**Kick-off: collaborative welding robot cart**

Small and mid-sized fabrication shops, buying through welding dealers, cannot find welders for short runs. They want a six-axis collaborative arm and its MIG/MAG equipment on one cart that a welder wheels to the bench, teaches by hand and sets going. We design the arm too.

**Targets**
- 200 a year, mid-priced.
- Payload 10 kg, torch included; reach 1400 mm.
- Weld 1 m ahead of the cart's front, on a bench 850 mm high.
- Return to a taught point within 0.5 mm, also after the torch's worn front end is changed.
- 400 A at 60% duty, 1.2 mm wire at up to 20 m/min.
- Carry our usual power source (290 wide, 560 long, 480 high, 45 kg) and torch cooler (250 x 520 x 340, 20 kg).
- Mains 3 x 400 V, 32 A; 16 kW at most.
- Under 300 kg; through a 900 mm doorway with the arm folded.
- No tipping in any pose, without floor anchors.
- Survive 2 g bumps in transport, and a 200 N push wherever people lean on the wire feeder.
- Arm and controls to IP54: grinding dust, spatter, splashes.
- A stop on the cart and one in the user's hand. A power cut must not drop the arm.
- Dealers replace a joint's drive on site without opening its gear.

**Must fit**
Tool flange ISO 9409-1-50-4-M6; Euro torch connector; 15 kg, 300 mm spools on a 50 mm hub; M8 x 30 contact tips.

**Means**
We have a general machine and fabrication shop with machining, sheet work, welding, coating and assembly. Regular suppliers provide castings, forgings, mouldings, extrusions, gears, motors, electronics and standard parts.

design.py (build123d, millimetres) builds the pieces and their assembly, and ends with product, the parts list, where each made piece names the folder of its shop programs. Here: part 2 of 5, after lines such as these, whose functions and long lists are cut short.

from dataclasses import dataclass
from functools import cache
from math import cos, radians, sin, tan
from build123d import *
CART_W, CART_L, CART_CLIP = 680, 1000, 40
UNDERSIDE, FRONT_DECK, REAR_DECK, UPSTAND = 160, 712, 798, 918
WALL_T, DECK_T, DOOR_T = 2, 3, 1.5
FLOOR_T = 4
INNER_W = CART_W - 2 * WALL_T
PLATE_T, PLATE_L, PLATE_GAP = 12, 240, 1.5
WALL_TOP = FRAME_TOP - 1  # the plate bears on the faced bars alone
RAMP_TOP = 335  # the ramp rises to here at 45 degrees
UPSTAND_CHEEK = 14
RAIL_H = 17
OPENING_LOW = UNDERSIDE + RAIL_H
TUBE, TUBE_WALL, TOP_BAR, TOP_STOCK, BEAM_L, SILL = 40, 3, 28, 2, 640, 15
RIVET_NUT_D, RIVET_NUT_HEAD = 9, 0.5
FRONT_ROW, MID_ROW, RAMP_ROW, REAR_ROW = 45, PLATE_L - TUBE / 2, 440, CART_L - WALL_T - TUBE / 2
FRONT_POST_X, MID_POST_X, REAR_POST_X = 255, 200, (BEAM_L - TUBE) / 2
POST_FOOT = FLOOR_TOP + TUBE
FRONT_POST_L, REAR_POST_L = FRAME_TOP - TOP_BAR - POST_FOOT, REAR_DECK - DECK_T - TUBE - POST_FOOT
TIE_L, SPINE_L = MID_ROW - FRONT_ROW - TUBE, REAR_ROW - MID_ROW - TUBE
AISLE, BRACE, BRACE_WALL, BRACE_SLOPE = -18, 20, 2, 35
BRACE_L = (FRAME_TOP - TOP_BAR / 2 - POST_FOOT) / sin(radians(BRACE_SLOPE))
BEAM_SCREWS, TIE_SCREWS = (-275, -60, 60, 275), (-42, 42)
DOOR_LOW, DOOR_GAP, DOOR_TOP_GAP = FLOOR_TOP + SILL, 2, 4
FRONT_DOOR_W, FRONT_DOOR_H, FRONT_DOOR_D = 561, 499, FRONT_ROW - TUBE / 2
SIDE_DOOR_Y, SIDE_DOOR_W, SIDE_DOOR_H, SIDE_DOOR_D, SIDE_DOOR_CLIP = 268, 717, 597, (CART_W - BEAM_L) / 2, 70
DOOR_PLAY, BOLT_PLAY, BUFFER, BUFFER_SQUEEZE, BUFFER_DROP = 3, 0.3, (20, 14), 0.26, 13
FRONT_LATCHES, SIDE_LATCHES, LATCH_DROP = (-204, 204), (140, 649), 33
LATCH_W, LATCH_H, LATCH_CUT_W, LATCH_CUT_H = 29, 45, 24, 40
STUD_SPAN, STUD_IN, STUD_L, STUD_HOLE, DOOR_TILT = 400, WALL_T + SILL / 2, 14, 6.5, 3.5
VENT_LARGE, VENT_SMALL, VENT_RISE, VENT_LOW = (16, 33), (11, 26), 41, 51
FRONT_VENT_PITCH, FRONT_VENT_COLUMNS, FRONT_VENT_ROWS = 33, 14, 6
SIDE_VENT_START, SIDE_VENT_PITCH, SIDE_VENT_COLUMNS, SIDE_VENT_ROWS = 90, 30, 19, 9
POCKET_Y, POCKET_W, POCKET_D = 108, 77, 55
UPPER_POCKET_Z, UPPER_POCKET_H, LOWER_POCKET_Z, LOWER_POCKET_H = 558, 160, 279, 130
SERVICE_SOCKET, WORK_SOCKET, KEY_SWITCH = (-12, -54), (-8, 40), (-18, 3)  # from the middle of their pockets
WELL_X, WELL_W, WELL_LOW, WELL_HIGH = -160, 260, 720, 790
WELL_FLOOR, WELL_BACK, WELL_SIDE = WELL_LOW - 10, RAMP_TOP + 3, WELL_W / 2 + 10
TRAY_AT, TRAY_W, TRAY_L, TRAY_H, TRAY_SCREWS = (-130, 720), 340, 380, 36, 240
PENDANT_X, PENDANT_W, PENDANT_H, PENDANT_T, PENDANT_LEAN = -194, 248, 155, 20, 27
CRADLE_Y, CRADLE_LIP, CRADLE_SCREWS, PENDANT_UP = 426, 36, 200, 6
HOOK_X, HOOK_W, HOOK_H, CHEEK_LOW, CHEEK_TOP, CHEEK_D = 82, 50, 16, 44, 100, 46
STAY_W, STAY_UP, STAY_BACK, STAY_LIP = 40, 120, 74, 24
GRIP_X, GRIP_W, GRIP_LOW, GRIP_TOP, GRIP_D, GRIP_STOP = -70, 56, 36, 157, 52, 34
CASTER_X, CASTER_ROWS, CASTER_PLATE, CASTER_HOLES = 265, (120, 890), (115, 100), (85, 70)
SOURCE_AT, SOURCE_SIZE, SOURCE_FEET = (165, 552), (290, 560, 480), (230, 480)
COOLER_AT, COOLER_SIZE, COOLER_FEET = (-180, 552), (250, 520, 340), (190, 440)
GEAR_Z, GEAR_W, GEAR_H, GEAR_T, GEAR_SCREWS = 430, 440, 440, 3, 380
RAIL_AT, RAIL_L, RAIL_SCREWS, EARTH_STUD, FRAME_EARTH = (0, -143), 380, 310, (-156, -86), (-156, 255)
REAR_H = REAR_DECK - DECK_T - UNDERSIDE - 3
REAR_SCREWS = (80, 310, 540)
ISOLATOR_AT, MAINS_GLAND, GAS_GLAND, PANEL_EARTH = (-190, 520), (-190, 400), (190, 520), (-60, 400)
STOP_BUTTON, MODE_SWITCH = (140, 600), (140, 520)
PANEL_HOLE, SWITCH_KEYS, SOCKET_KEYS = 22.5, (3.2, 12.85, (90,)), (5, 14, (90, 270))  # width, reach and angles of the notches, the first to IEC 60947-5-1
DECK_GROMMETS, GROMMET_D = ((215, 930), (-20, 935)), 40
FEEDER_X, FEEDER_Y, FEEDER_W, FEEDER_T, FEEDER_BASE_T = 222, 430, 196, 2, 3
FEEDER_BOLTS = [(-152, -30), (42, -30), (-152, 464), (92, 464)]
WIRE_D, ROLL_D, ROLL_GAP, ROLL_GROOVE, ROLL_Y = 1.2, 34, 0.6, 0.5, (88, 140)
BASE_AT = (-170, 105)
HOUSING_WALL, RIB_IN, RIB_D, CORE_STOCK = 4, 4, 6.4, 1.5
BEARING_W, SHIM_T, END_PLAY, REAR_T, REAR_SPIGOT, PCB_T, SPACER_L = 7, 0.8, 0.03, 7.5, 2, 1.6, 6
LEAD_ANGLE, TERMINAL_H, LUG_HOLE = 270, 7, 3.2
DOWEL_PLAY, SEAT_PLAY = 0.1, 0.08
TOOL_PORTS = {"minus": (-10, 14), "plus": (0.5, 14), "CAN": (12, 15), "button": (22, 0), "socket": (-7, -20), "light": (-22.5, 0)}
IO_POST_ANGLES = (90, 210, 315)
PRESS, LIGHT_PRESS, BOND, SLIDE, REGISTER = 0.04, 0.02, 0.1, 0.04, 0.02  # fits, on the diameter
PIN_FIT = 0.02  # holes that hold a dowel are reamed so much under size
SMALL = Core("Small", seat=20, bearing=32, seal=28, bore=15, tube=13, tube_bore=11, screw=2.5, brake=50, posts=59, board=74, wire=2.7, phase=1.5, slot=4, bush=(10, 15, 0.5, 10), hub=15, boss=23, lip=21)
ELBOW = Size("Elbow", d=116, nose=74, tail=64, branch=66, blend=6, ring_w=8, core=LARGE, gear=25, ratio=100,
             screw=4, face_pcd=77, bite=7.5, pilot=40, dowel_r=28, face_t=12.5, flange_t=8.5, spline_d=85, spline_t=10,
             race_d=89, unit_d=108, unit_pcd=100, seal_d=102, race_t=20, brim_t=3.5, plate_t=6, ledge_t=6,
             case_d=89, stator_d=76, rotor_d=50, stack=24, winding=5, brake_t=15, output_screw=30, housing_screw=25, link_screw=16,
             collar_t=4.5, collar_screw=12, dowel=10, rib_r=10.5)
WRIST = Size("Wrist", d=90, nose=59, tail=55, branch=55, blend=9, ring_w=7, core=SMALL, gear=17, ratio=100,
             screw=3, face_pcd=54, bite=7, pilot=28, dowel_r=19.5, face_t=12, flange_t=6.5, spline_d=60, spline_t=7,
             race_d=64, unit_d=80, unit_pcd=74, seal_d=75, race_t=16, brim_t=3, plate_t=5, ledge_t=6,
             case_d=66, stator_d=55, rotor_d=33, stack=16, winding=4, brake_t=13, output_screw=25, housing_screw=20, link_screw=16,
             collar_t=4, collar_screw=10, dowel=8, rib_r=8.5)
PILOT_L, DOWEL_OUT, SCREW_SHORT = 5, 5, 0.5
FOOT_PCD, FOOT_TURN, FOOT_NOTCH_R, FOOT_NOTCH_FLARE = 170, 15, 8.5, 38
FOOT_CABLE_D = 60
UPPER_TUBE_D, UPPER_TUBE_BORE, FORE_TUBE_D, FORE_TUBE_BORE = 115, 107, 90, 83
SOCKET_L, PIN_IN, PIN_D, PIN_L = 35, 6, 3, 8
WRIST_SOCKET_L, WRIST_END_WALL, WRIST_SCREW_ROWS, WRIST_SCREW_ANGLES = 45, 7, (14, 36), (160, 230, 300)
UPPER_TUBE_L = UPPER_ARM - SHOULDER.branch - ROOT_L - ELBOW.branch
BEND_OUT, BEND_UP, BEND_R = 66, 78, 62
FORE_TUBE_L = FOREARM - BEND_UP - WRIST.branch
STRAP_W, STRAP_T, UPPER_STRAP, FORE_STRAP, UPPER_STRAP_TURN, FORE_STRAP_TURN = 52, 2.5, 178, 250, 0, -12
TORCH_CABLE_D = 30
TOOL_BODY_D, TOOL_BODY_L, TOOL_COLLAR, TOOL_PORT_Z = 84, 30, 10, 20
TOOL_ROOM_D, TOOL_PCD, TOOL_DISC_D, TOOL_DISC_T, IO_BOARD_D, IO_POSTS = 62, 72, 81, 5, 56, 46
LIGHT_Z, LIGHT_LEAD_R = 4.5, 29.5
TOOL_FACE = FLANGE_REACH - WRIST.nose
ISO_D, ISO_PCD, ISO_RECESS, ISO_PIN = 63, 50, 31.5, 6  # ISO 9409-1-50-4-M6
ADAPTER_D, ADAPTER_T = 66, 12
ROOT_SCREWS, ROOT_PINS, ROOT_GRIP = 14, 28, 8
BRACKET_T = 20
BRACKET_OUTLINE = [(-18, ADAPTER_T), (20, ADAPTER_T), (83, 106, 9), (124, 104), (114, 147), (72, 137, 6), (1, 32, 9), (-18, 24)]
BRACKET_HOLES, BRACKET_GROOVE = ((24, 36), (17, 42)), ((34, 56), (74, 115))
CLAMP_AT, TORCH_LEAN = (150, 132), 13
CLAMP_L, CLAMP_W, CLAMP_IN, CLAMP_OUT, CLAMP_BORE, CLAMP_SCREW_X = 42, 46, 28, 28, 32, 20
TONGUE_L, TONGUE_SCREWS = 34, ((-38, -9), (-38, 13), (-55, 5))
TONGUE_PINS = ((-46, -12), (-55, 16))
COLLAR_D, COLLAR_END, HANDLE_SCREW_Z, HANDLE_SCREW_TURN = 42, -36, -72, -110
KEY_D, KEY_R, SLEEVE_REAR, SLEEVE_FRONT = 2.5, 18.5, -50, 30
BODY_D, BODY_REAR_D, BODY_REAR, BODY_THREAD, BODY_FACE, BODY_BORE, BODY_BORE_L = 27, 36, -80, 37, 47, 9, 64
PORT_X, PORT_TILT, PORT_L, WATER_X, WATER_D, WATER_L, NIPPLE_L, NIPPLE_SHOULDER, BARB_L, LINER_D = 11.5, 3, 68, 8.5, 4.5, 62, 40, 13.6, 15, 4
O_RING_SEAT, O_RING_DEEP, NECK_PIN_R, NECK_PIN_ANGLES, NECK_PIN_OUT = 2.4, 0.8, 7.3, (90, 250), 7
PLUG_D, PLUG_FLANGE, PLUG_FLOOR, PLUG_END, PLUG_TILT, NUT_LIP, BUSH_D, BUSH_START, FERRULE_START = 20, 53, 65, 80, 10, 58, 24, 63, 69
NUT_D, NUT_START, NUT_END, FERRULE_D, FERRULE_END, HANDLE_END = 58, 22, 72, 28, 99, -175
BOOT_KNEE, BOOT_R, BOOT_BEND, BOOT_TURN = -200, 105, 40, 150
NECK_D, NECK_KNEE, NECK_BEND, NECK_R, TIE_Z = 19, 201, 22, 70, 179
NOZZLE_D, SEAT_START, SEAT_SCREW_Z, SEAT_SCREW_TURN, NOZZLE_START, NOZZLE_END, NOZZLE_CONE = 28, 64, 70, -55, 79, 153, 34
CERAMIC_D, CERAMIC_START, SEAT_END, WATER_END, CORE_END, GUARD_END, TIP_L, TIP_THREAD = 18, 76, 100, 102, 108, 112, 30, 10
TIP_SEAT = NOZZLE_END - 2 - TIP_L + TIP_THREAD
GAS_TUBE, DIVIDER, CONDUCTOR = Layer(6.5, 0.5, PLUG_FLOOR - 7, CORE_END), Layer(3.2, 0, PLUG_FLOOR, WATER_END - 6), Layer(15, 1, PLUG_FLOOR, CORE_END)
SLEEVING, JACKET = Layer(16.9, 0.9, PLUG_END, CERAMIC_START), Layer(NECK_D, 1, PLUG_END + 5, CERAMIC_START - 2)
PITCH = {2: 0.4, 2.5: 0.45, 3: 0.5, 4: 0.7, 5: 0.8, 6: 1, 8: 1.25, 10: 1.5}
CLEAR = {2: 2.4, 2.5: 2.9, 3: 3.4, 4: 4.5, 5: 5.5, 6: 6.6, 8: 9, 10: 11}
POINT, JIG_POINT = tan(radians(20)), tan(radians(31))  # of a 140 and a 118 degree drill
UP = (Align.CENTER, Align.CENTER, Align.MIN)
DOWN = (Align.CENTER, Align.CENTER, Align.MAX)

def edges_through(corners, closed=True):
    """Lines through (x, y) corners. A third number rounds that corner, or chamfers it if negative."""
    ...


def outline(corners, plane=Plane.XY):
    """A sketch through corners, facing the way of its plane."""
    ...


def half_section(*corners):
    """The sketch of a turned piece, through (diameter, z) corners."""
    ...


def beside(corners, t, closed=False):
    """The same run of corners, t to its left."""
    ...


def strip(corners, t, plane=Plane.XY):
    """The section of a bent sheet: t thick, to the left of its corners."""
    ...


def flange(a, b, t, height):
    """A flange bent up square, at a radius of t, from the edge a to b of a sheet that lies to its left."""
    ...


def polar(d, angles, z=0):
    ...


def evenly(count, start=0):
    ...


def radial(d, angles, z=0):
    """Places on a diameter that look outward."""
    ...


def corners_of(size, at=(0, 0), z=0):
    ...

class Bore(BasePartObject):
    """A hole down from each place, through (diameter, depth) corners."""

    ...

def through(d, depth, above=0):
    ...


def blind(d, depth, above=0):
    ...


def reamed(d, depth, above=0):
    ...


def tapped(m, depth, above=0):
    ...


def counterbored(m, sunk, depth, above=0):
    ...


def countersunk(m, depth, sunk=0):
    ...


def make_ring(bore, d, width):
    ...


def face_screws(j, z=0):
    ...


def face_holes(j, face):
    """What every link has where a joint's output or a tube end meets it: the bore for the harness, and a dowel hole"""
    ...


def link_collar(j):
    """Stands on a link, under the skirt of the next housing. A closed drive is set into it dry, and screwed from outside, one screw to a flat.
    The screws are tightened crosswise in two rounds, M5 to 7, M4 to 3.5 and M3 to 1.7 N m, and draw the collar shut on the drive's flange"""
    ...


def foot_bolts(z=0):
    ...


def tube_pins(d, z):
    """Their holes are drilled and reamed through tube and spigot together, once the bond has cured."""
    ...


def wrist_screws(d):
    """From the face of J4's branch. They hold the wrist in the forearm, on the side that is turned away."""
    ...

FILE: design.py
def link_tube(d, bore, length, socket):
    """Drawn tube, bored at both ends. The spigot at its root is bonded and pinned in it; socket is the length of the other."""
    with BuildPart() as tube:
        revolve(half_section((bore, 0, -0.5), (d, 0, -0.4), (d, length, -0.4), (bore, length, -0.5), (bore, length - socket - 2), (bore - 1, length - socket - 3),
                             (bore - 1, SOCKET_L + 3), (bore, SOCKET_L + 2)), Axis.Z)
        with Locations(*tube_pins(d, PIN_IN)):
            through(PIN_D - PIN_FIT, 6)
    return tube.part


def make_upper_tube():
    with BuildPart() as tube:
        add(link_tube(UPPER_TUBE_D, UPPER_TUBE_BORE, UPPER_TUBE_L, SOCKET_L))
        with Locations(*tube_pins(UPPER_TUBE_D, UPPER_TUBE_L - PIN_IN)):
            through(PIN_D - PIN_FIT, 6)
    return tube.part


def make_fore_tube():
    with BuildPart() as tube:
        add(link_tube(FORE_TUBE_D, FORE_TUBE_BORE, FORE_TUBE_L, WRIST_SOCKET_L))
        with Locations(*(Pos(Z=FORE_TUBE_L) * Rot(Y=180) * p for p in wrist_screws(FORE_TUBE_D))):
            countersunk(4, 5, 0.25)
    return tube.part


def tube_end(j, d, length, wall):
    """A cup that is screwed to a branch, and stands in the top of a link's tube"""
    floor = j.link_screw - j.bite
    with BuildPart() as end:
        revolve(half_section((j.pilot - 7, -PILOT_L, -0.8), (j.pilot - SLIDE, -PILOT_L, -0.5), (j.pilot - SLIDE, 0), (d, 0, -0.3), (d, length, -1), (d - 2 * wall, length), (d - 2 * wall, floor, -2),
                             (j.pilot - 7, floor, -0.8)), Axis.Z)
        with Locations(*face_screws(j, floor)):
            through(CLEAR[j.screw], floor)
        with Locations((j.dowel_r, 0, floor)):
            through(j.screw - PIN_FIT, floor)
    return end.part


def make_elbow_end():
    """Bonded and pinned in the upper arm. Its screws are reached through the root cone"""
    d = UPPER_TUBE_BORE - BOND
    with BuildPart() as end:
        add(tube_end(ELBOW, d, SOCKET_L, 3))
        with Locations(*radial(d, (120, 300), PIN_IN)):
            reamed(PIN_D - PIN_FIT, 5)
    return end.part


def make_wrist_end():
    """Slides into the forearm and is held by screws, so that the wrist comes off as a whole"""
    d = FORE_TUBE_BORE - SLIDE
    with BuildPart() as end:
        add(tube_end(WRIST, d, WRIST_SOCKET_L, WRIST_END_WALL))
        with Locations(*wrist_screws(d)):
            through(4, WRIST_END_WALL + 0.5)  # tapped
    return end.part


def bend_sections(wall=0):
    """Circles along the bend, from just below the face of J3 (z = BEND_R - BEND_OUT) round to just short of the forearm (x = BEND_R)."""
    sections, steps = [], 8
    for k in range(steps + 1):
        a, share = radians(90 * k / steps), (1 - cos(radians(180 * k / steps))) / 2
        centre = (BEND_R * (1 - cos(a)), 0, BEND_R - BEND_OUT - BEND_R * sin(a))
        sections.append((Plane(centre, x_dir=(0, 1, 0), z_dir=(sin(a), 0, -cos(a))), (ELBOW.d + (FORE_TUBE_D - ELBOW.d) * share) / 2 - wall))
    return sections


def bend_body(wall=0):
    with BuildPart() as body:
        loft([Face(Wire.make_circle(r, plane)) for plane, r in bend_sections(wall)])
    return body.part


FORE_FACE = Location(Plane((BEND_UP, 0, -BEND_OUT), x_dir=(0, 0, 1), z_dir=(1, 0, 0)))


def bend_room():
    """The cored passage of the bend"""
    with BuildPart() as room:
        add(bend_body(HOUSING_WALL + 1))
        split(bisect_by=Plane.XY.offset(-ELBOW.face_t), keep=Keep.BOTTOM)
        with Locations(FORE_FACE * Pos(Z=BEND_R - BEND_UP)):
            Cone(FORE_TUBE_D / 2 - HOUSING_WALL - 1, FORE_TUBE_BORE / 2 - HOUSING_WALL - 1, BEND_UP - BEND_R, align=UP)
        with Locations(FORE_FACE):
            Cylinder(FORE_TUBE_BORE / 2 - HOUSING_WALL - 1, SOCKET_L + 30, align=UP)
    return room.part


def make_elbow_bend():
    spigot = FORE_TUBE_BORE - BOND
    with BuildPart() as bend:
        add(bend_body())
        Cylinder(ELBOW.d / 2, BEND_OUT - BEND_R, align=DOWN)
        end = half_section((0, BEND_R - BEND_UP), (FORE_TUBE_D, BEND_R - BEND_UP), (FORE_TUBE_D, 0), (spigot, 0), (spigot, SOCKET_L, -0.8), (0, SOCKET_L))
        revolve(FORE_FACE * end, Axis(FORE_FACE.position, (1, 0, 0)))
        add(bend_room(), mode=Mode.SUBTRACT)
        add(face_holes(ELBOW, Location()), mode=Mode.SUBTRACT)
        add(link_collar(ELBOW))
        with Locations(*(FORE_FACE * p for p in tube_pins(spigot, PIN_IN))):
            through(PIN_D - PIN_FIT, 7)
    return bend.part


def make_strap(d):
    """Hook-and-loop strap round a link and the torch cable, which lies toward +x."""
    r, far, small = d / 2, (d + TORCH_CABLE_D) / 2, TORCH_CABLE_D / 2 + 0.5
    lean = (r - small) / far
    way = Vector(lean, (1 - lean ** 2) ** 0.5)
    with BuildPart() as strap:
        for grow, mode in ((STRAP_T, Mode.ADD), (0, Mode.SUBTRACT)):
            a, b = way * (r + grow), Vector(far, 0) + way * (small + grow)
            with BuildSketch():
                with BuildLine():
                    ThreePointArc(a, (-r - grow, 0), (a.X, -a.Y))
                    Line((a.X, -a.Y), (b.X, -b.Y))
                    ThreePointArc((b.X, -b.Y), (far + small + grow, 0), b)
                    Line(b, a)
                make_face()
            extrude(amount=STRAP_W / 2, both=True, mode=mode)
    return strap.part


# ================================================================ tool flange
def tool_screws(z):
    return polar(TOOL_PCD, evenly(6, 30), z)


def make_tool_body():
    j, d = WRIST, WRIST.d - 0.4
    with BuildPart() as body:
        revolve(half_section((0, 0), (d, 0, -0.4), (d, -3), (d - 4, -3), (d - 4, -6), (d, -6), (d, -TOOL_COLLAR, -1.5), (TOOL_BODY_D, -TOOL_COLLAR), (TOOL_BODY_D, -TOOL_BODY_L, -1),
                             (TOOL_ROOM_D, -TOOL_BODY_L, -0.4), (TOOL_ROOM_D, -j.face_t), (0, -j.face_t)), Axis.Z)
        add(face_holes(j, Location()), mode=Mode.SUBTRACT)
        add(link_collar(j))
        with Locations(*(p * Rot(X=180) for p in tool_screws(-TOOL_BODY_L))):
            tapped(3, 7)
        with Locations(*(p * Rot(X=180) for p in polar(IO_POSTS, [-a for a in IO_POST_ANGLES], -j.face_t))):
            tapped(SMALL.screw, 6)
        with Locations(*radial(TOOL_BODY_D, (0, 110), -TOOL_PORT_Z)):
            Bore((13, 3), (8, 3), (8, 12))
        with Locations(Pos(-LIGHT_LEAD_R, 0, -j.face_t) * Rot(X=180)):
            blind(3, j.face_t - 3)
        with Locations(*radial(d - 4, [180], -LIGHT_Z)):
            through(2.5, d / 2 - 2 - LIGHT_LEAD_R)
    return body.part


def make_tool_flange():
    """ISO 9409-1-50-4-M6. Its face is z = 0, and the arm lies toward -z."""
    back, spigot = TOOL_BODY_L - TOOL_FACE, TOOL_ROOM_D - SLIDE
    with BuildPart() as face:
        revolve(half_section((0, -6), (ISO_RECESS, -6), (ISO_RECESS, 0, -0.5), (ISO_D, 0, -0.5), (ISO_D, back + TOOL_DISC_T), (TOOL_DISC_D, back + TOOL_DISC_T, -1), (TOOL_DISC_D, back),
                             (spigot, back), (spigot, back - 2, -0.4), (spigot - 5, back - 2), (spigot - 5, back + 2), (0, back + 2)), Axis.Z)
        with Locations(*polar(ISO_PCD, evenly(4, 45))):
            tapped(6, 11)
        with Locations((ISO_PCD / 2, 0)):
            reamed(ISO_PIN, 7)
        with Locations(*tool_screws(back + TOOL_DISC_T)):
            counterbored(3, 3, TOOL_DISC_T)
    return face.part


def make_io_board():
    """CAN node for the teach button, the light ring and the tool socket"""
    with BuildPart() as board:
        with BuildSketch():
            Circle(IO_BOARD_D / 2)
            Circle(SMALL.tube_bore / 2, mode=Mode.SUBTRACT)
            with Locations(*polar(IO_POSTS, IO_POST_ANGLES)):
                Circle(SMALL.screw / 2 + 0.15, mode=Mode.SUBTRACT)
            with Locations(TOOL_PORTS["plus"], TOOL_PORTS["minus"]):
                Circle(LUG_HOLE / 2, mode=Mode.SUBTRACT)
        extrude(amount=PCB_T)
    return board.part


def make_tool_port(socket):
    """The M8 tool socket, or the teach button, in its counterbore."""
    with BuildPart() as port:
        middle = -2 if socket else 3.8
        revolve(half_section((0, -10), (8, -10), (8, 0), (12, 0), (12, 3, -0.6), (6.4, 3), (6.4, middle), (0, middle)), Axis.Z)
    return port.part


# ================================================================ torch
CLAMP = Pos(CLAMP_AT[0], 0, CLAMP_AT[1]) * Rot(Y=-TORCH_LEAN)
NOZZLE = Pos(Z=NECK_KNEE) * Rot(Y=-NECK_BEND)


def make_adapter():
    """Fits ISO 9409-1-50-4-M6."""
    spigot = ISO_RECESS - DOWEL_PLAY
    with BuildPart() as adapter:
        revolve(half_section((0, -4), (spigot, -4, -0.5), (spigot, 0), (ADAPTER_D, 0, -0.5), (ADAPTER_D, ADAPTER_T, -1), (0, ADAPTER_T)), Axis.Z)
        with Locations(*polar(ISO_PCD, evenly(4, 45), ADAPTER_T)):
            counterbored(6, 5, ADAPTER_T)
        with Locations((ISO_PCD / 2, 0, ADAPTER_T)):
            through(ISO_PIN - PIN_FIT, ADAPTER_T)
        with Locations(*(p * Rot(X=180) for p in polar(ROOT_SCREWS, (0, 180), -4))):
            counterbored(6, ADAPTER_T + 4 - ROOT_GRIP, ADAPTER_T + 4)
        with Locations(*polar(ROOT_PINS, (0, 180), ADAPTER_T)):
            reamed(4 - PIN_FIT, 5)
    return adapter.part


def tongue_screws(y):
    return [CLAMP * Pos(x, y, z) * Rot(X=90) for x, z in TONGUE_SCREWS]


def tongue_pins(y):
    """In the clamp's frame. They keep the torch's aim through a knock, and bring it back when the clamp has been off"""
    return [Pos(x, y, z) * Rot(X=-90) for x, z in TONGUE_PINS]


def bracket_lap():
    """The half of the bracket's head that is cut away for the clamp's tongue, in x and z."""
    spots = [(CLAMP * Pos(x, 0, z)).position for x, z in ((-CLAMP_IN - TONGUE_L - 0.5, -40), (0, -40), (0, 40), (-CLAMP_IN - TONGUE_L - 0.5, 40))]
    return [(p.X, p.Z) for p in spots]


def make_bracket():
    side = Plane.XZ.offset(BRACKET_T / 2)
    with BuildPart() as bracket:
        extrude(outline(BRACKET_OUTLINE, side), -BRACKET_T)
        with BuildSketch(side):
            SlotArc(Edge.make_line(*BRACKET_GROOVE), 15)
        extrude(amount=-2.5, mode=Mode.SUBTRACT)
        extrude(outline(bracket_lap(), Plane.XZ), -BRACKET_T, mode=Mode.SUBTRACT)
        with Locations(*(side.location * Pos(*p) for p in BRACKET_HOLES)):
            through(6.5, BRACKET_T)
        with Locations(*tongue_screws(-BRACKET_T / 2)):
            counterbored(4, 4, BRACKET_T / 2)
        with Locations(*(CLAMP * p for p in tongue_pins(0))):
            reamed(4 + SLIDE, 5.5)
        with Locations(*(p * Rot(X=180) for p in polar(ROOT_SCREWS, (0, 180), ADAPTER_T))):
            tapped(6, 10)
        with Locations(*(p * Rot(X=180) for p in polar(ROOT_PINS, (0, 180), ADAPTER_T))):
            reamed(4 + SLIDE, 6)
    return bracket.part


def clamp_outline():
    w, tongue = CLAMP_W / 2, -CLAMP_IN - TONGUE_L
    return [(CLAMP_OUT, -w, -6), (CLAMP_OUT, w, -6), (-CLAMP_IN + 12, w), (-CLAMP_IN, BRACKET_T / 2, 7), (tongue, BRACKET_T / 2), (tongue, 0), (-CLAMP_IN + 2, 0), (-CLAMP_IN + 2, -w, -10)]


def clamp_screws(y):
    return [Pos(CLAMP_SCREW_X, y, z) * Rot(X=90) for z in (-9, 9)]


def make_clamp():
    """A slit collar with a tongue."""
    with BuildPart() as clamp:
        extrude(outline(clamp_outline()), CLAMP_L / 2, both=True)
        Hole(CLAMP_BORE / 2)
        Box(CLAMP_OUT, 2, CLAMP_L, align=(Align.MIN, Align.CENTER, Align.CENTER), mode=Mode.SUBTRACT)
        with Locations(*clamp_screws(-CLAMP_W / 2)):
            counterbored(4, 6, CLAMP_W / 2)
        with Locations(*clamp_screws(1)):
            tapped(4, 14)
        with Locations(*(Pos(x, 0, z) * Rot(X=90) for x, z in TONGUE_SCREWS)):
            through(4, BRACKET_T / 2)
        with Locations(*tongue_pins(BRACKET_T / 2)):
            through(4 - PIN_FIT, BRACKET_T / 2)
        with Locations(Pos(-KEY_R, 0, -CLAMP_L / 2) * Rot(X=180)):
            reamed(KEY_D + SLIDE, 5)
    return clamp.part


def make_insulating_sleeve():
    """Bonded on the body. Both its ends lie under cover, 9 mm and more from clamp and collar"""
    d, bore, rear = CLAMP_BORE - SLIDE, BODY_D + BOND, BODY_REAR_D - 0.1
    with BuildPart() as sleeve:
        revolve(half_section((bore, SLEEVE_REAR, -0.5), (rear, SLEEVE_REAR), (rear, COLLAR_END), (d, COLLAR_END), (d, SLEEVE_FRONT, -0.5), (bore, SLEEVE_FRONT)), Axis.Z)
    return sleeve.part


def make_collar():
    """Bonded on the sleeve, and so dead. It stops the torch in the clamp, and its pin clocks it."""
    bore = CLAMP_BORE - SLIDE + BOND
    with BuildPart() as collar:
        revolve(half_section((bore, COLLAR_END, -0.5), (COLLAR_D, COLLAR_END, -0.5), (COLLAR_D, -CLAMP_L / 2, -0.5), (bore, -CLAMP_L / 2)), Axis.Z)
        with Locations((-KEY_R, 0, -CLAMP_L / 2)):
            reamed(KEY_D - PIN_FIT, 6)
    return collar.part


def water_ports():
    return [Pos(side * PORT_X, 0, BODY_REAR) * Rot(Y=180 - side * PORT_TILT) for side in (-1, 1)]


def water_seats():
    return polar(2 * WATER_X, (0, 180), BODY_FACE)


def neck_pins():
    """They don't lie opposite each other, so the neck goes on one way only."""
    return polar(2 * NECK_PIN_R, NECK_PIN_ANGLES, BODY_FACE)


def handle_screw(d):
    return radial(d, [HANDLE_SCREW_TURN], HANDLE_SCREW_Z)


def make_torch_body():
    """Wire and gas pass along its bore, and the water out and back beside it. Its face passes the current to the neck, with an O-ring round each way"""
    rear, seat, step, gas = BODY_REAR_D - 0.1, 6 + O_RING_SEAT, BODY_REAR + BODY_BORE_L, GAS_TUBE.bore
    with BuildPart() as body:
        revolve(half_section((10, BODY_REAR), (rear, BODY_REAR, -1), (rear, SLEEVE_REAR), (BODY_D, SLEEVE_REAR), (BODY_D, BODY_THREAD - 4), (BODY_D - 2.4, BODY_THREAD - 4),
                             (BODY_D - 2.4, BODY_THREAD), (BODY_D, BODY_THREAD), (BODY_D, BODY_FACE, -1), (seat, BODY_FACE), (seat, BODY_FACE - O_RING_DEEP), (gas, BODY_FACE - O_RING_DEEP),
                             (gas, step + (BODY_BORE - gas) / 2 * POINT), (BODY_BORE, step), (BODY_BORE, BODY_REAR + 12), (10, BODY_REAR + 12)), Axis.Z)
        with Locations(*water_ports()):
            Bore((6, 8), (5, 8), (5, PORT_L), (0, PORT_L + 2.5 * JIG_POINT), above=1)
        with Locations(*water_seats()):
            Bore((WATER_D + O_RING_SEAT, O_RING_DEEP), (WATER_D, O_RING_DEEP), (WATER_D, WATER_L), (0, WATER_L + WATER_D / 2 * JIG_POINT))
        with Locations(*neck_pins()):
            reamed(3 - PIN_FIT, 12 - NECK_PIN_OUT)
        with Locations(*handle_screw(BODY_REAR_D)):
            tapped(4, 7)
    return body.part


def make_cable_nipple():
    """Liner and gas pass through it. Its shoulder is drawn down on the body's rear face, and passes the current there. Its hexagon and the crimp for the cable's copper lie beyond the water nipples"""
    with BuildPart() as nipple:
        revolve(half_section((0, -10), (10, -10, -0.5), (10, 0), (NIPPLE_SHOULDER, 0), (NIPPLE_SHOULDER, 4.5, -0.5), (10, 4.5), (10, NIPPLE_L, -0.5), (0, NIPPLE_L)), Axis.Z)
        with BuildSketch(Plane.XY.offset(BARB_L + 3)):
            RegularPolygon(6, 6, major_radius=False, rotation=30)
        extrude(amount=6)
        Hole(3.25)
    return nipple.part


def make_water_nipple():
    """For a hose of 5 x 1.5 with a 10 mm crimp ferrule"""
    with BuildPart() as nipple:
        revolve(half_section((3, -6), (6, -6, -0.5), (6, 4), (5, 4), (5, 6), (6, 6), (5, 10), (6, 10), (4.6, BARB_L), (3, BARB_L)), Axis.Z)
        with BuildSketch(Plane.XY.offset(0.5)):
            RegularPolygon(4, 6, major_radius=False, rotation=30)
            Circle(1.5, mode=Mode.SUBTRACT)
        extrude(amount=3.5)
    return nipple.part


def nut_flutes():
    return polar(NUT_D + 5, evenly(10))


def make_torch_nut():
    """A union nut that stays on the neck. Its lip draws the plug against the body, and its skirts cover all that is live."""
    step, skirt, hood, lip, core = NUT_END - 14, CLAMP_BORE + 1, FERRULE_D + 1, PLUG_D + 0.4, BODY_D - 1.5
    with BuildPart() as nut:
        revolve(half_section((skirt, NUT_START), (NUT_D, NUT_START, -2), (NUT_D, step, -2.5), (42, step), (38, NUT_END, -1), (hood, NUT_END), (hood, NUT_LIP), (lip, NUT_LIP), (lip, PLUG_FLANGE),
                             (core, PLUG_FLANGE), (core, PLUG_FLANGE - 2.5), (BODY_D, PLUG_FLANGE - 2.5), (BODY_D, BODY_THREAD - 1), (skirt, BODY_THREAD - 1)), Axis.Z)
        with Locations(*nut_flutes()):
            Cylinder(4, NUT_END, align=UP, mode=Mode.SUBTRACT)
    return nut.part


def make_neck_plug():
    """The neck's core is silver-soldered into it. Two slanting holes lead the water to either side of the dividers"""
    rim, socket, inner = BODY_D - 2, CONDUCTOR.d + BOND, GAS_TUBE.d + BOND
    with BuildPart() as plug:
        revolve(half_section((GAS_TUBE.bore, BODY_FACE), (rim, BODY_FACE, -0.3), (rim, PLUG_FLANGE), (PLUG_D, PLUG_FLANGE), (PLUG_D, PLUG_END, -0.5), (socket, PLUG_END), (socket, PLUG_FLOOR),
                             (inner, PLUG_FLOOR), (inner, GAS_TUBE.start), (GAS_TUBE.bore, GAS_TUBE.start)), Axis.Z)
        with Locations(*(p * Rot(Y=180 - PLUG_TILT) for p in water_seats())):
            through(3, PLUG_FLOOR - BODY_FACE + 2, above=1)
        with Locations(*(p * Rot(X=180) for p in neck_pins())):
            reamed(3 + SLIDE, NECK_PIN_OUT + 1)
    return plug.part


def make_neck_bush():
    """Bonded between the live plug and the dead ferrule"""
    with BuildPart() as bush:
        revolve(half_section((PLUG_D + BOND, BUSH_START), (FERRULE_D, BUSH_START, -0.5), (FERRULE_D, FERRULE_START), (BUSH_D, FERRULE_START), (BUSH_D, JACKET.start, -0.5),
                             (JACKET.bore, JACKET.start), (JACKET.bore, PLUG_END), (PLUG_D + BOND, PLUG_END)), Axis.Z)
    return bush.part


def make_ferrule():
    """The neck's outer tube is silver-soldered into it."""
    with BuildPart() as ferrule:
        revolve(half_section((BUSH_D + BOND, FERRULE_START), (FERRULE_D, FERRULE_START), (FERRULE_D, FERRULE_END - 6, -1), (24, FERRULE_END - 6), (24, FERRULE_END, -0.8),
                             (NECK_D + BOND, FERRULE_END), (NECK_D + BOND, JACKET.start + 0.2), (BUSH_D + BOND, JACKET.start + 0.2)), Axis.Z)
    return ferrule.part


def neck_corners(layer):
    end = (NOZZLE * Pos(Z=layer.end)).position
    return [(0, layer.start), (0, NECK_KNEE, NECK_R), (end.X, end.Z)]


def make_neck(layer):
    """The layers are threaded together while straight, filled with wax, and bent as one."""
    with BuildPart() as neck:
        with BuildSketch(Plane.XY.offset(layer.start)):
            Circle(layer.d / 2)
            if layer.wall:
                Circle(layer.bore / 2, mode=Mode.SUBTRACT)
        sweep(path=Plane.XZ * Wire(edges_through(neck_corners(layer), closed=False)))
    return neck.part


def make_cable_tie():
    with BuildPart() as tie:
        add(make_ring(NECK_D, NECK_D + 2, 3))
        with Locations((NECK_D / 2 + 0.5, 0, 1.5)):
            Box(4, 4.5, 4.5, align=(Align.MIN, Align.CENTER, Align.CENTER))
    return tie.part


def make_tip_holder():
    """Silver-soldered into the conductor, where the water turns back against it. Gas leaves by four cross holes"""
    spigot, socket, gas, tapped_to = CONDUCTOR.bore - BOND, GAS_TUBE.d + BOND, GAS_TUBE.bore, TIP_SEAT - TIP_THREAD - 1
    core, floor = 8 - PITCH[8], tapped_to - 2.5
    with BuildPart() as holder:
        revolve(half_section((socket, WATER_END), (spigot, WATER_END, -0.4), (spigot, CORE_END), (CONDUCTOR.d, CORE_END), (CONDUCTOR.d, GUARD_END), (13, GUARD_END + 1), (13, TIP_SEAT, -1),
                             (8, TIP_SEAT), (8, tapped_to), (core, tapped_to), (core, floor), (gas, floor - (core - gas) / 2 * POINT), (gas, CORE_END), (socket, CORE_END)), Axis.Z)
        with Locations(*radial(13, evenly(4), GUARD_END + 3)):
            through(3, 5)
    return holder.part


def make_nozzle_insulator():
    """Alumina, bedded in heat-conducting silicone inside and out. It keeps the seat dead, and passes the nozzle's heat to the water at about 0.25 K/W"""
    return make_ring(CONDUCTOR.d + BOND, CERAMIC_D - BOND, CORE_END - CERAMIC_START)


def make_nozzle_seat():
    """Dead, like the outer tube that it is set on, and cooled through the insulator. The nozzle screws on by hand, M24 x 1.5."""
    bore = NECK_D + SLIDE
    with BuildPart() as seat:
        revolve(half_section((bore, SEAT_START, -0.3), (NOZZLE_D - 1, SEAT_START, -0.8), (NOZZLE_D - 1, NOZZLE_START), (21.6, NOZZLE_START), (21.6, NOZZLE_START + 3), (24, NOZZLE_START + 3),
                             (24, SEAT_END, -1), (CERAMIC_D, SEAT_END), (CERAMIC_D, JACKET.end), (bore, JACKET.end)), Axis.Z)
        with Locations(*radial(NOZZLE_D - 1, [SEAT_SCREW_TURN], SEAT_SCREW_Z)):
            through(4, 6)
    return seat.part


def make_spatter_guard():
    """Keeps spatter off the end of the insulator"""
    bore = CERAMIC_D + 0.1
    with BuildPart() as guard:
        revolve(half_section((bore, SEAT_END), (22.3, SEAT_END), (22.3, GUARD_END, -0.3), (CONDUCTOR.d + 0.2, GUARD_END), (CONDUCTOR.d + 0.2, CORE_END + 0.2), (bore, CORE_END + 0.2)), Axis.Z)
    return guard.part


def make_nozzle():
    knee, step, throat = NOZZLE_END - NOZZLE_CONE, GUARD_END + 0.2, TIP_SEAT + 3
    with BuildPart() as nozzle:
        revolve(half_section((24, NOZZLE_START), (NOZZLE_D, NOZZLE_START), (NOZZLE_D, knee - 10), (NOZZLE_D - 1.2, knee - 10), (NOZZLE_D - 1.2, knee - 8), (NOZZLE_D, knee - 8), (NOZZLE_D, knee), (19, NOZZLE_END),
                             (16, NOZZLE_END), (16, throat + 2 * POINT), (20, throat), (20, step), (22.5, step), (22.5, SEAT_END + 3), (24, SEAT_END + 3)), Axis.Z)
    return nozzle.part


def make_contact_tip():
    """M8 x 30 for 1.2 mm wire"""
    out, bore = TIP_L - TIP_THREAD, WIRE_D + 0.2
    with BuildPart() as tip:
        revolve(half_section((bore, -TIP_THREAD), (8, -TIP_THREAD, -0.8), (8, -2), (6.2, -2), (6.2, 0), (10, 0), (10, out - 8), (6, out), (bore, out)), Axis.Z)
    return tip.part

def make_torch_handle():
    with BuildPart() as handle:
        revolve(half_section((BODY_REAR_D, COLLAR_END), (43, COLLAR_END), (54, COLLAR_END - 22, 10), (54, COLLAR_END - 45), (45, HANDLE_END + 34), (45, HANDLE_END + 24), (43, HANDLE_END + 24), (43, HANDLE_END + 22), (45, HANDLE_END + 22),
                             (45, HANDLE_END, -1.5), (BODY_REAR_D, HANDLE_END)), Axis.Z)
        with Locations(*handle_screw(54)):
            counterbored(4, 5, 12)
    return handle.part


def boot_arc(angle):
    """A place on the bend that the cable takes behind the torch; the cable runs toward its -z."""
    return Pos(Z=BOOT_KNEE) * Rot(Z=BOOT_TURN) * Pos(X=BOOT_R) * Rot(Y=-angle) * Pos(X=-BOOT_R)


def make_cable_boot():
    bore, start = TORCH_CABLE_D + 1, boot_arc(0)
    with BuildPart() as boot:
        revolve(half_section((bore, HANDLE_END + 22), (37, HANDLE_END + 22, -1), (37, HANDLE_END), (41, HANDLE_END), (39, BOOT_KNEE), (bore, BOOT_KNEE)), Axis.Z)
        with BuildSketch(Plane(start)):
            Circle(17.5)
            Circle(bore / 2, mode=Mode.SUBTRACT)
        revolve(axis=Axis((start * Pos(X=BOOT_R)).position, -Plane(start).y_dir), revolution_arc=BOOT_BEND)
        with Locations(*(boot_arc(angle) for angle in range(4, BOOT_BEND, 3))):
            add(make_ring(33, 38, 2.5))
    return boot.part


# ================================================================ cart
def caster_places():
    return [Pos(x, y, UNDERSIDE) for y in CASTER_ROWS for x in (-CASTER_X, CASTER_X)]


def caster_bolts():
    return [place * p for place in caster_places() for p in corners_of(CASTER_HOLES)]


def plan(inset, back):
    """The cart from above, with its clipped front corners."""
    w, clip = CART_W / 2, CART_CLIP
    corners = beside([(-w, CART_L), (-w, clip), (clip - w, 0), (w - clip, 0), (w, clip), (w, CART_L)], inset)
    return [(corners[0][0], back), *((x, y, 2 * WALL_T - inset + (0.5 if inset else 0)) for x, y in corners[1:-1]), (corners[-1][0], back)]


def neck_keys(keys, t, play=0):
    """The notches of a cut-out in a sheet t thick, or, with play, the keys on a neck that stand in them"""
    width, reach, angles = keys
    with BuildPart() as blocks, Locations(*polar(2 * (reach - play), angles)):
        Box(reach - PANEL_HOLE / 2 + 1, width - play, t - play, align=(Align.MAX, Align.CENTER, Align.MAX))
    return blocks.part


def keyed_hole(keys, t):
    """A panel's cut-out, with notches against turning"""
    with BuildPart() as hole:
        Cylinder(PANEL_HOLE / 2, t, align=DOWN)
        add(neck_keys(keys, t))
    return hole.part


def make_floor():
    with BuildPart() as floor:
        extrude(outline(plan(WALL_T, CART_L - WALL_T)), FLOOR_T)
        with Locations(*(p * Pos(Z=FLOOR_T - UNDERSIDE) for p in caster_bolts()), *corners_of(SOURCE_FEET, SOURCE_AT, FLOOR_T), *corners_of(COOLER_FEET, COOLER_AT, FLOOR_T)):
            through(CLEAR[8], FLOOR_T)
        with Locations((*FRAME_EARTH, FLOOR_T)):
            through(CLEAR[5], FLOOR_T)
    return floor.part


def make_square_tube(length, side=TUBE, wall=TUBE_WALL, holes=(), d=RIVET_NUT_D, sunk=RIVET_NUT_HEAD):
    """A length along x, with holes through its upper wall"""
    with BuildPart() as tube:
        with BuildSketch(Plane.YZ):
            RectangleRounded(side, side, 1.5 * wall)
            RectangleRounded(side - 2 * wall, side - 2 * wall, 0.5 * wall, mode=Mode.SUBTRACT)
        extrude(amount=length / 2, both=True)
        for x in holes:
            with Locations((x, 0, side / 2)):
                Bore((d + 2 * sunk, 0), (d, sunk), (d, wall + 0.1))
    return tube.part


def make_cross_beam():
    return make_square_tube(BEAM_L)


def make_spine():
    return make_square_tube(SPINE_L)


def make_brace():
    """Runs from under the arm's plate down to the rear of the spine, so that the open bay can't rack"""
    c, s = cos(radians(BRACE_SLOPE)), sin(radians(BRACE_SLOPE))
    with BuildPart() as brace:
        with Locations((BRACE_L / 2, 0, 0)):
            add(make_square_tube(BRACE_L + 3 * BRACE, BRACE, BRACE_WALL))
        split(bisect_by=Plane((0, 0, 0), z_dir=(c, 0, s)))
        split(bisect_by=Plane((BRACE_L, 0, 0), z_dir=(-s, 0, c)))
    return brace.part


def make_beam_cap():
    """Welded flush into a beam's end"""
    side = TUBE - 2 * TUBE_WALL - 0.1
    with BuildPart() as cap:
        with BuildSketch():
            RectangleRounded(side, side, 2)
        extrude(amount=TUBE_WALL)
    return cap.part


def make_top_bar(length, holes):
    """Flat bar along x, solid for the threads that hold the arm's plate. Its top is faced and tapped in the welded frame"""
    with BuildPart() as bar:
        Box(length, TUBE, TOP_BAR)
        with Locations(*((x, 0, TOP_BAR / 2) for x in holes)):
            tapped(8, 15)
    return bar.part


def make_top_beam():
    return make_top_bar(BEAM_L, BEAM_SCREWS)


def make_top_tie():
    return make_top_bar(TIE_L, TIE_SCREWS)


def make_front_post():
    return make_square_tube(FRONT_POST_L)


def make_mid_post():
    middle = GEAR_Z - POST_FOOT - FRONT_POST_L / 2
    return make_square_tube(FRONT_POST_L, holes=(middle - GEAR_SCREWS / 2, middle + GEAR_SCREWS / 2))


def make_rear_post():
    return make_square_tube(REAR_POST_L, holes=[UNDERSIDE + z - POST_FOOT - REAR_POST_L / 2 for z in REAR_SCREWS])


def make_sill():
    """Takes a door's two studs"""
    with BuildPart() as sill:
        Box(STUD_SPAN + 100, SILL, SILL)
        with Locations((-STUD_SPAN / 2, 0, SILL / 2), (STUD_SPAN / 2, 0, SILL / 2)):
            through(STUD_HOLE, SILL)
    return sill.part


def make_rivet_nut():
    """M6 with a thin sunk head. The bulge that sets it behind the wall is left off"""
    with BuildPart() as nut:
        revolve(half_section((7, 0), (RIVET_NUT_D + 2 * RIVET_NUT_HEAD, 0), (RIVET_NUT_D, -RIVET_NUT_HEAD), (RIVET_NUT_D, -14, -0.5), (6, -14), (6, -6), (7, -6)), Axis.Z)
    return nut.part


def side_door_outline():
    """From the lower front corner of the door."""
    return [(0, 0), (SIDE_DOOR_W, 0), (SIDE_DOOR_W, SIDE_DOOR_H), (SIDE_DOOR_CLIP, SIDE_DOOR_H), (0, SIDE_DOOR_H - SIDE_DOOR_CLIP)]


def wall():
    """The left wall from inside: x runs to the rear and y up from the floor. It wraps the clipped corner."""
    t, start, stile = WALL_T, CART_CLIP + 10, CART_W / 2 - FRONT_DOOR_W / 2 - DOOR_GAP
    toe, cheek = REAR_DECK - (RAMP_TOP - PLATE_L), CART_L - UPSTAND_CHEEK
    opening = [(SIDE_DOOR_Y + x, min(max(DOOR_LOW + y + (DOOR_TOP_GAP - DOOR_GAP) * (y > 0), OPENING_LOW), REAR_DECK)) for x, y in beside(side_door_outline(), -DOOR_GAP, closed=True)]
    with BuildPart() as sheet:
        extrude(outline([(start, UNDERSIDE), (CART_L, UNDERSIDE), (CART_L, UPSTAND, 3), (cheek, UPSTAND, 3), (cheek, REAR_DECK), (RAMP_TOP, REAR_DECK), (PLATE_L, toe),
                         (PLATE_L, WALL_TOP), (start, WALL_TOP)]), t)
        nose = strip([(0, stile), (0, CART_CLIP, 2 * t), (CART_CLIP, 0, 2 * t), (start, 0)], t, Plane.XZ.offset(-WALL_TOP))
        extrude(nose, WALL_TOP - UNDERSIDE)
        extrude(outline(opening), t, mode=Mode.SUBTRACT)
    return sheet.part


def make_left_wall():
    with BuildPart() as left:
        add(wall())
        with Locations((*STOP_BUTTON, WALL_T), (*MODE_SWITCH, WALL_T)):
            add(keyed_hole(SWITCH_KEYS, WALL_T), mode=Mode.SUBTRACT)
    return left.part


def make_right_wall():
    with BuildPart() as right:
        add(mirror(wall(), Plane.YZ, mode=Mode.PRIVATE))
        for z, height in ((UPPER_POCKET_Z, UPPER_POCKET_H), (LOWER_POCKET_Z, LOWER_POCKET_H)):
            with Locations((-POCKET_Y, z)):
                Box(POCKET_W, height, WALL_T, align=UP, mode=Mode.SUBTRACT)
    return right.part


def make_front_rail():
    with BuildPart() as rail:
        Box(FRONT_DOOR_W + 2 * DOOR_GAP, RAIL_H, WALL_T, align=UP)
    return rail.part


def tray(corners, t, depth, gaps=()):
    """A sheet with a flange on every edge. gaps: the x at which the top flange is left out for a latch."""
    base = beside(corners, 2 * t, closed=True)
    top = max(y for x, y in base)
    with BuildPart() as sheet:
        extrude(outline(base), t)
        for a, b in zip(base, [*base[1:], base[0]]):
            if min(abs(a[0] - b[0]), abs(a[1] - b[1])) > t:  # a relief at each end of a slanting flange
                a, b = (tuple(Vector(p) + (Vector(q) - Vector(p)).normalized() * t)[:2] for p, q in ((a, b), (b, a)))
            stops = [a, *((x + side, top) for x in sorted(gaps, reverse=True) for side in (11, -11) if min(a[1], b[1]) > top - 0.01), b]
            add([flange(p, q, t, depth) for p, q in zip(stops[::2], stops[1::2])])
    return sheet.part


def box_corners(w, h, low=None):
    low = -h / 2 if low is None else low
    return [(-w / 2, low), (w / 2, low), (w / 2, low + h), (-w / 2, low + h)]


def vents(start, pitch, rows):
    """Columns of large diamonds, rows[k] high, with columns of small ones between and beside them."""
    large = [(start + k * pitch, VENT_LOW + i * VENT_RISE, *VENT_LARGE) for k, count in enumerate(rows) for i in range(count)]
    small = [(start + (k - 0.5) * pitch, VENT_LOW + (i + 0.5) * VENT_RISE, *VENT_SMALL) for k, count in enumerate([*rows, rows[-1]]) for i in range(count - 1)]
    return [Solid.extrude(outline([(x - w / 2, y), (x, y - h / 2), (x + w / 2, y), (x, y + h / 2)]), (0, 0, WALL_T)) for x, y, w, h in large + small]


def door_studs(middle):
    return [Pos(middle + x, DOOR_T, STUD_IN) * Rot(X=90) for x in (-STUD_SPAN / 2, STUD_SPAN / 2)]


def make_door_stud():
    """Long enough to bind in the sill, so that an unlatched door leans out a little and stays until it is lifted"""
    with BuildPart() as stud:
        revolve(half_section((0, -1), (8, -1), (8, 0), (5, 0), (5, STUD_L, -0.5), (0, STUD_L)), Axis.Z)
    return stud.part


def door(corners, depth, latches, holes):
    """A door from inside, with its outer face at z = 0 and its lower edge at y = 0. Its flanges stop short of the frame, which stands depth behind."""
    with BuildPart() as panel:
        add(tray(corners, DOOR_T, depth - DOOR_PLAY, latches))
        add(Compound(holes), mode=Mode.SUBTRACT)
        with Locations(*((x, corners[2][1] - LATCH_DROP) for x in latches)):
            Box(LATCH_CUT_W, LATCH_CUT_H, DOOR_T, align=UP, mode=Mode.SUBTRACT)
        with Locations(*door_studs((corners[0][0] + corners[1][0]) / 2)):
            Cylinder((5 + BOND) / 2, DOOR_T, align=UP, mode=Mode.SUBTRACT)
    return panel.part


def make_front_door():
    holes = vents(-(FRONT_VENT_COLUMNS - 1) * FRONT_VENT_PITCH / 2, FRONT_VENT_PITCH, [FRONT_VENT_ROWS] * FRONT_VENT_COLUMNS)
    return door(box_corners(FRONT_DOOR_W, FRONT_DOOR_H, 0), FRONT_DOOR_D, FRONT_LATCHES, holes)


@cache
def make_left_door():
    """The mirror of the right one"""
    holes = vents(SIDE_VENT_START, SIDE_VENT_PITCH, [min(FRONT_VENT_ROWS + k, SIDE_VENT_ROWS) for k in range(SIDE_VENT_COLUMNS)])
    return door(side_door_outline(), SIDE_DOOR_D, SIDE_LATCHES, holes)


def make_right_door():
    with BuildPart() as right:
        add(mirror(make_left_door(), Plane.YZ, mode=Mode.PRIVATE))
    return right.part


def make_latch():
    """Flush slide latch. It clips into its cut-out, and its bolt stands behind the edge of the opening."""
    w, h = LATCH_CUT_W - 0.2, LATCH_CUT_H - 0.2
    with BuildPart() as latch:
        with BuildSketch():
            RectangleRounded(LATCH_W, LATCH_H, 2)
        extrude(amount=-2)
        extrude(outline([(-h / 2, 0), (h / 2, 0), (h / 2, 11), (-h / 2 + 9, 11), (-h / 2, DOOR_T)], Plane.YZ), w / 2, both=True)
        with Locations((0, h / 2, WALL_T + BOLT_PLAY)):
            Box(12, LATCH_DROP - h / 2 + DOOR_TOP_GAP + 5, 4, align=(Align.CENTER, Align.MIN, Align.MIN))
        with Locations((0, LATCH_DROP - 2 * DOOR_T + 0.05, 0.5)):
            Box(12, 2 * DOOR_T + DOOR_TOP_GAP - 0.1, WALL_T, align=(Align.CENTER, Align.MIN, Align.MIN))
        barbs = [(-w / 2 - 0.6, DOOR_T), (w / 2 + 0.6, DOOR_T), (w / 2, 6), (-w / 2, 6)]
        extrude(outline(barbs, Plane.XZ.offset(2)), 8)
        extrude(outline([(-8, 12, 1), (-8, -12, 6), (8, -12, 6), (8, 12, 1)], Plane.XY.offset(-2)), 9, mode=Mode.SUBTRACT)
    return latch.part


def buffer_t(depth):
    return round((depth - DOOR_T) / (1 - BUFFER_SQUEEZE))


def make_door_buffer(depth):
    """Foam at its free thickness. It bears on the frame, and keeps the door against its latches"""
    with BuildPart() as pad:
        Box(*BUFFER, buffer_t(depth), align=UP)
    return pad.part


def rear_screws(z=0):
    return [Pos(x, y, z) for y in REAR_SCREWS for x in (-REAR_POST_X, REAR_POST_X)]


def make_rear_panel():
    """From outside, with the cooling air's way out"""
    with BuildPart() as panel:
        extrude(outline([(x, y, 2) for x, y in box_corners(INNER_W - 2, REAR_H, 1)]), WALL_T)
        add(Compound(vents(-(FRONT_VENT_COLUMNS - 1) * FRONT_VENT_PITCH / 2, FRONT_VENT_PITCH, [FRONT_VENT_ROWS + 1] * FRONT_VENT_COLUMNS)).moved(Pos(Y=20)), mode=Mode.SUBTRACT)
        with Locations(*rear_screws(WALL_T)):
            through(CLEAR[6] + 0.9, WALL_T)
        with Locations((*ISOLATOR_AT, WALL_T)):
            add(keyed_hole(SWITCH_KEYS, WALL_T), mode=Mode.SUBTRACT)
        with Locations((*PANEL_EARTH, WALL_T)):
            through(CLEAR[5], WALL_T)
        with Locations((*MAINS_GLAND, WALL_T), (*GAS_GLAND, WALL_T)):
            through(25.5, WALL_T)
    return panel.part


def make_upper_pocket():
    with BuildPart() as pocket:
        add(tray(box_corners(POCKET_W + 2 * DOOR_T, UPPER_POCKET_H + 2 * DOOR_T), DOOR_T, POCKET_D))
        with Locations((-SERVICE_SOCKET[0], SERVICE_SOCKET[1], DOOR_T)):
            add(keyed_hole(SWITCH_KEYS, DOOR_T), mode=Mode.SUBTRACT)
    return pocket.part


def make_lower_pocket():
    with BuildPart() as pocket:
        add(tray(box_corners(POCKET_W + 2 * DOOR_T, LOWER_POCKET_H + 2 * DOOR_T), DOOR_T, POCKET_D))
        for (x, y), keys in ((WORK_SOCKET, SOCKET_KEYS), (KEY_SWITCH, SWITCH_KEYS)):
            with Locations((-x, y, DOOR_T)):
                add(keyed_hole(keys, DOOR_T), mode=Mode.SUBTRACT)
    return pocket.part


BASE = Pos(*BASE_AT) * Rot(Z=FOOT_TURN)


def plate_screws(z):
    ties = [(x, (FRONT_ROW + MID_ROW) / 2 + y) for x in (-REAR_POST_X, REAR_POST_X) for y in TIE_SCREWS]
    return [Pos(x, y, z) for x, y in [*((x, y) for y in (FRONT_ROW, MID_ROW) for x in BEAM_SCREWS), *ties]]


def make_arm_plate():
    with BuildPart() as plate:
        extrude(outline(plan(0, PLATE_L - PLATE_GAP)), PLATE_T)
        with Locations(*plate_screws(PLATE_T)):
            countersunk(8, PLATE_T, 0.1)
        with Locations(*(BASE * p for p in foot_bolts(PLATE_T))):
            through(8, PLATE_T)  # tapped
        with Locations(*(BASE * p for p in polar(FOOT_PCD, (0, 180), PLATE_T))):
            blind(8 - PIN_FIT, 8.5)
        with Locations((*BASE_AT, PLATE_T)):
            through(FOOT_CABLE_D, PLATE_T)
    return plate.part


def ramp_y(z):
    return RAMP_TOP - (REAR_DECK - z)


def cradle_screws():
    return [*((PENDANT_X + x, CRADLE_Y - CRADLE_LIP + 10) for x in (-CRADLE_SCREWS / 2, CRADLE_SCREWS / 2)), (PENDANT_X, CRADLE_Y + STAY_BACK + STAY_LIP - 10)]


def tray_screws():
    return [(TRAY_AT[0], TRAY_AT[1] + y) for y in (-TRAY_SCREWS / 2, TRAY_SCREWS / 2)]


def feeder_bolts():
    return [(FEEDER_X + x, FEEDER_Y + y) for x, y in FEEDER_BOLTS]


def make_deck():
    """Ramp, rear deck and upstand in one sheet. Its origin lies on the deck's underside, over the product's."""
    t, low = DECK_T, REAR_DECK - DECK_T
    toe = REAR_DECK - (RAMP_TOP - PLATE_L)
    with BuildPart() as deck:
        section = [(CART_L - t, UPSTAND - low), (CART_L - t, t, t), (RAMP_TOP, t, 2 * t), (PLATE_L, toe - low)]
        extrude(strip(section, t, Plane.YZ), INNER_W / 2, both=True)
        middle = (WELL_LOW + WELL_HIGH) / 2
        with BuildSketch(Plane((WELL_X, ramp_y(middle), middle - low), x_dir=(1, 0, 0), z_dir=(0, -1, 1))):
            RectangleRounded(WELL_W, (WELL_HIGH - WELL_LOW) * 2 ** 0.5, 3)
        extrude(amount=-t, mode=Mode.SUBTRACT)
        with Locations(*((x, y, t) for x, y in cradle_screws() + tray_screws())):
            through(CLEAR[5], t)
        with Locations(*((x, y, t) for x, y in feeder_bolts())):
            through(CLEAR[8], t)
        with Locations(*((x, y, t) for x, y in DECK_GROMMETS)):
            through(GROMMET_D, t)
    return deck.part


def well_hole():
    return Pos(WELL_W / 2 - 30, RAMP_TOP - 27, WELL_FLOOR + DOOR_T)


def under_ramp(z):
    return ramp_y(z) + DECK_T * 2 ** 0.5


def make_well():
    """Closes the opening in the ramp from below, and takes the slack of the pendant's cable"""
    t = DOOR_T
    with BuildPart() as well:
        extrude(strip([(under_ramp(WELL_FLOOR + t), WELL_FLOOR), (WELL_BACK, WELL_FLOOR, 2 * t), (WELL_BACK, REAR_DECK - DECK_T)], t, Plane.YZ), WELL_SIDE, both=True)
        with Locations(well_hole()):
            through(16.5, t)
    return well.part


def make_well_cheek():
    """Welded over each end of the well"""
    top = REAR_DECK - DECK_T - 1
    with BuildPart() as cheek:
        extrude(outline([(under_ramp(WELL_FLOOR), WELL_FLOOR), (WELL_BACK, WELL_FLOOR), (WELL_BACK, top), (under_ramp(top), top)]), DOOR_T)
    return cheek.part


def make_hose_tray():
    with BuildPart() as pan:
        add(tray(box_corners(TRAY_W, TRAY_L), DOOR_T, TRAY_H))
        with Locations((0, -TRAY_SCREWS / 2, DOOR_T), (0, TRAY_SCREWS / 2, DOOR_T)):
            through(CLEAR[5] + 0.5, DOOR_T)
    return pan.part


SCREEN = Pos(0, 0, WALL_T) * Rot(X=90 - PENDANT_LEAN)  # the face of the cradle's back: y up its slope, z toward the viewer
PENDANT_LEAD = Pos(-PENDANT_W / 2 - 10, PENDANT_UP + 10, PENDANT_T / 2)


def make_cradle():
    """The pendant leans on it between two cheeks, with its grip in the notch."""
    t, w, high = WALL_T, PENDANT_W / 2, PENDANT_UP + PENDANT_H - 5
    top, back = (SCREEN * Pos(0, high)).position, SCREEN * Pos(Z=-t)
    with BuildPart() as cradle:
        extrude(strip([(top.Y, top.Z), (0, t, t), (-CRADLE_LIP, t)], t, Plane.YZ), w, both=True)
        add([back * flange((w, CHEEK_LOW), (w, high), t, 14), back * flange((-w, CHEEK_TOP), (-w, CHEEK_LOW), t, CHEEK_D)])
        extrude(back * outline([(CHEEK_LOW, PENDANT_T), (CHEEK_TOP, CHEEK_D), (CHEEK_LOW, CHEEK_D)], Plane.YZ.offset(-w)), -2 * t, mode=Mode.SUBTRACT)
        left, right, low = GRIP_X - GRIP_W / 2 - 3, GRIP_X + GRIP_W / 2 + 3, GRIP_LOW - 4
        extrude(back * outline([(left, low, 5), (right, low, 5), (right, high), (left, high)]), t, mode=Mode.SUBTRACT)
        with Locations(*((x - PENDANT_X, y - CRADLE_Y, t) for x, y in cradle_screws()[:2])):
            through(CLEAR[5] + 0.5, t)
    return cradle.part


def make_cradle_hook():
    """Welded to the cradle's back. The pendant stands in two of them, and lifts out by hand."""
    t, front = WALL_T, PENDANT_T + 1
    with BuildPart() as hook:
        extrude(strip([(PENDANT_UP, 0), (PENDANT_UP, front, t), (PENDANT_UP + HOOK_H, front)], t, Plane.YZ), HOOK_W / 2, both=True)
    return hook.part


def make_cradle_stay():
    """Spot-welded to the cradle's back, against the push of a hand"""
    t = WALL_T
    top, knee = ((SCREEN * Pos(0, up, -t)).position for up in (STAY_UP + STAY_LIP, STAY_UP))
    with BuildPart() as stay:
        extrude(strip([(top.Y, top.Z), (knee.Y, knee.Z, 2 * t), (STAY_BACK, 0, 2 * t), (STAY_BACK + STAY_LIP, 0)], t, Plane.YZ), STAY_W / 2, both=True)
        with Locations((0, cradle_screws()[2][1] - CRADLE_Y, t)):
            through(CLEAR[5] + 1, t)
    return stay.part


def make_pendant():
    with BuildPart() as pendant:
        with BuildSketch(), Locations((0, PENDANT_UP + PENDANT_H / 2)):
            RectangleRounded(PENDANT_W, PENDANT_H, 5)
        extrude(amount=PENDANT_T)
        chamfer(pendant.edges().group_by(Axis.Z)[-1], 1.5)
        with Locations((8, PENDANT_UP + PENDANT_H / 2, PENDANT_T)):
            Box(PENDANT_W - 38, PENDANT_H - 20, 1, align=DOWN, mode=Mode.SUBTRACT)
        with Locations(*((PENDANT_W / 2 - 6, PENDANT_UP + y, PENDANT_T) for y in (25, 38))):
            Cylinder(2, 1, align=UP)
        with Locations(PENDANT_LEAD):
            Cylinder(9, 20, rotation=(0, 90, 0))
        with BuildSketch(Plane.XZ.offset(-GRIP_TOP)), Locations((GRIP_X, 5 - GRIP_D / 2)):
            RectangleRounded(GRIP_W, GRIP_D + 10, 8)
        extrude(amount=GRIP_TOP - GRIP_LOW)
    return pendant.part


def make_pendant_stop():
    """The mushroom on top of the pendant's grip. It stands 22 above the screen's edge, where the user sees it and strikes it with the palm"""
    with BuildPart() as button:
        revolve(half_section((0, 0), (28, 0), (28, 6), (18, 8), (18, 14), (36, 14), (36, 24, 7), (0, 26)), Axis.Z)
    return button.part


def make_enabling_switch():
    """Under the fingers that hold the grip"""
    with BuildPart() as pad:
        with BuildSketch():
            SlotOverall(56, 22, rotation=90)
        extrude(amount=5)
    return pad.part
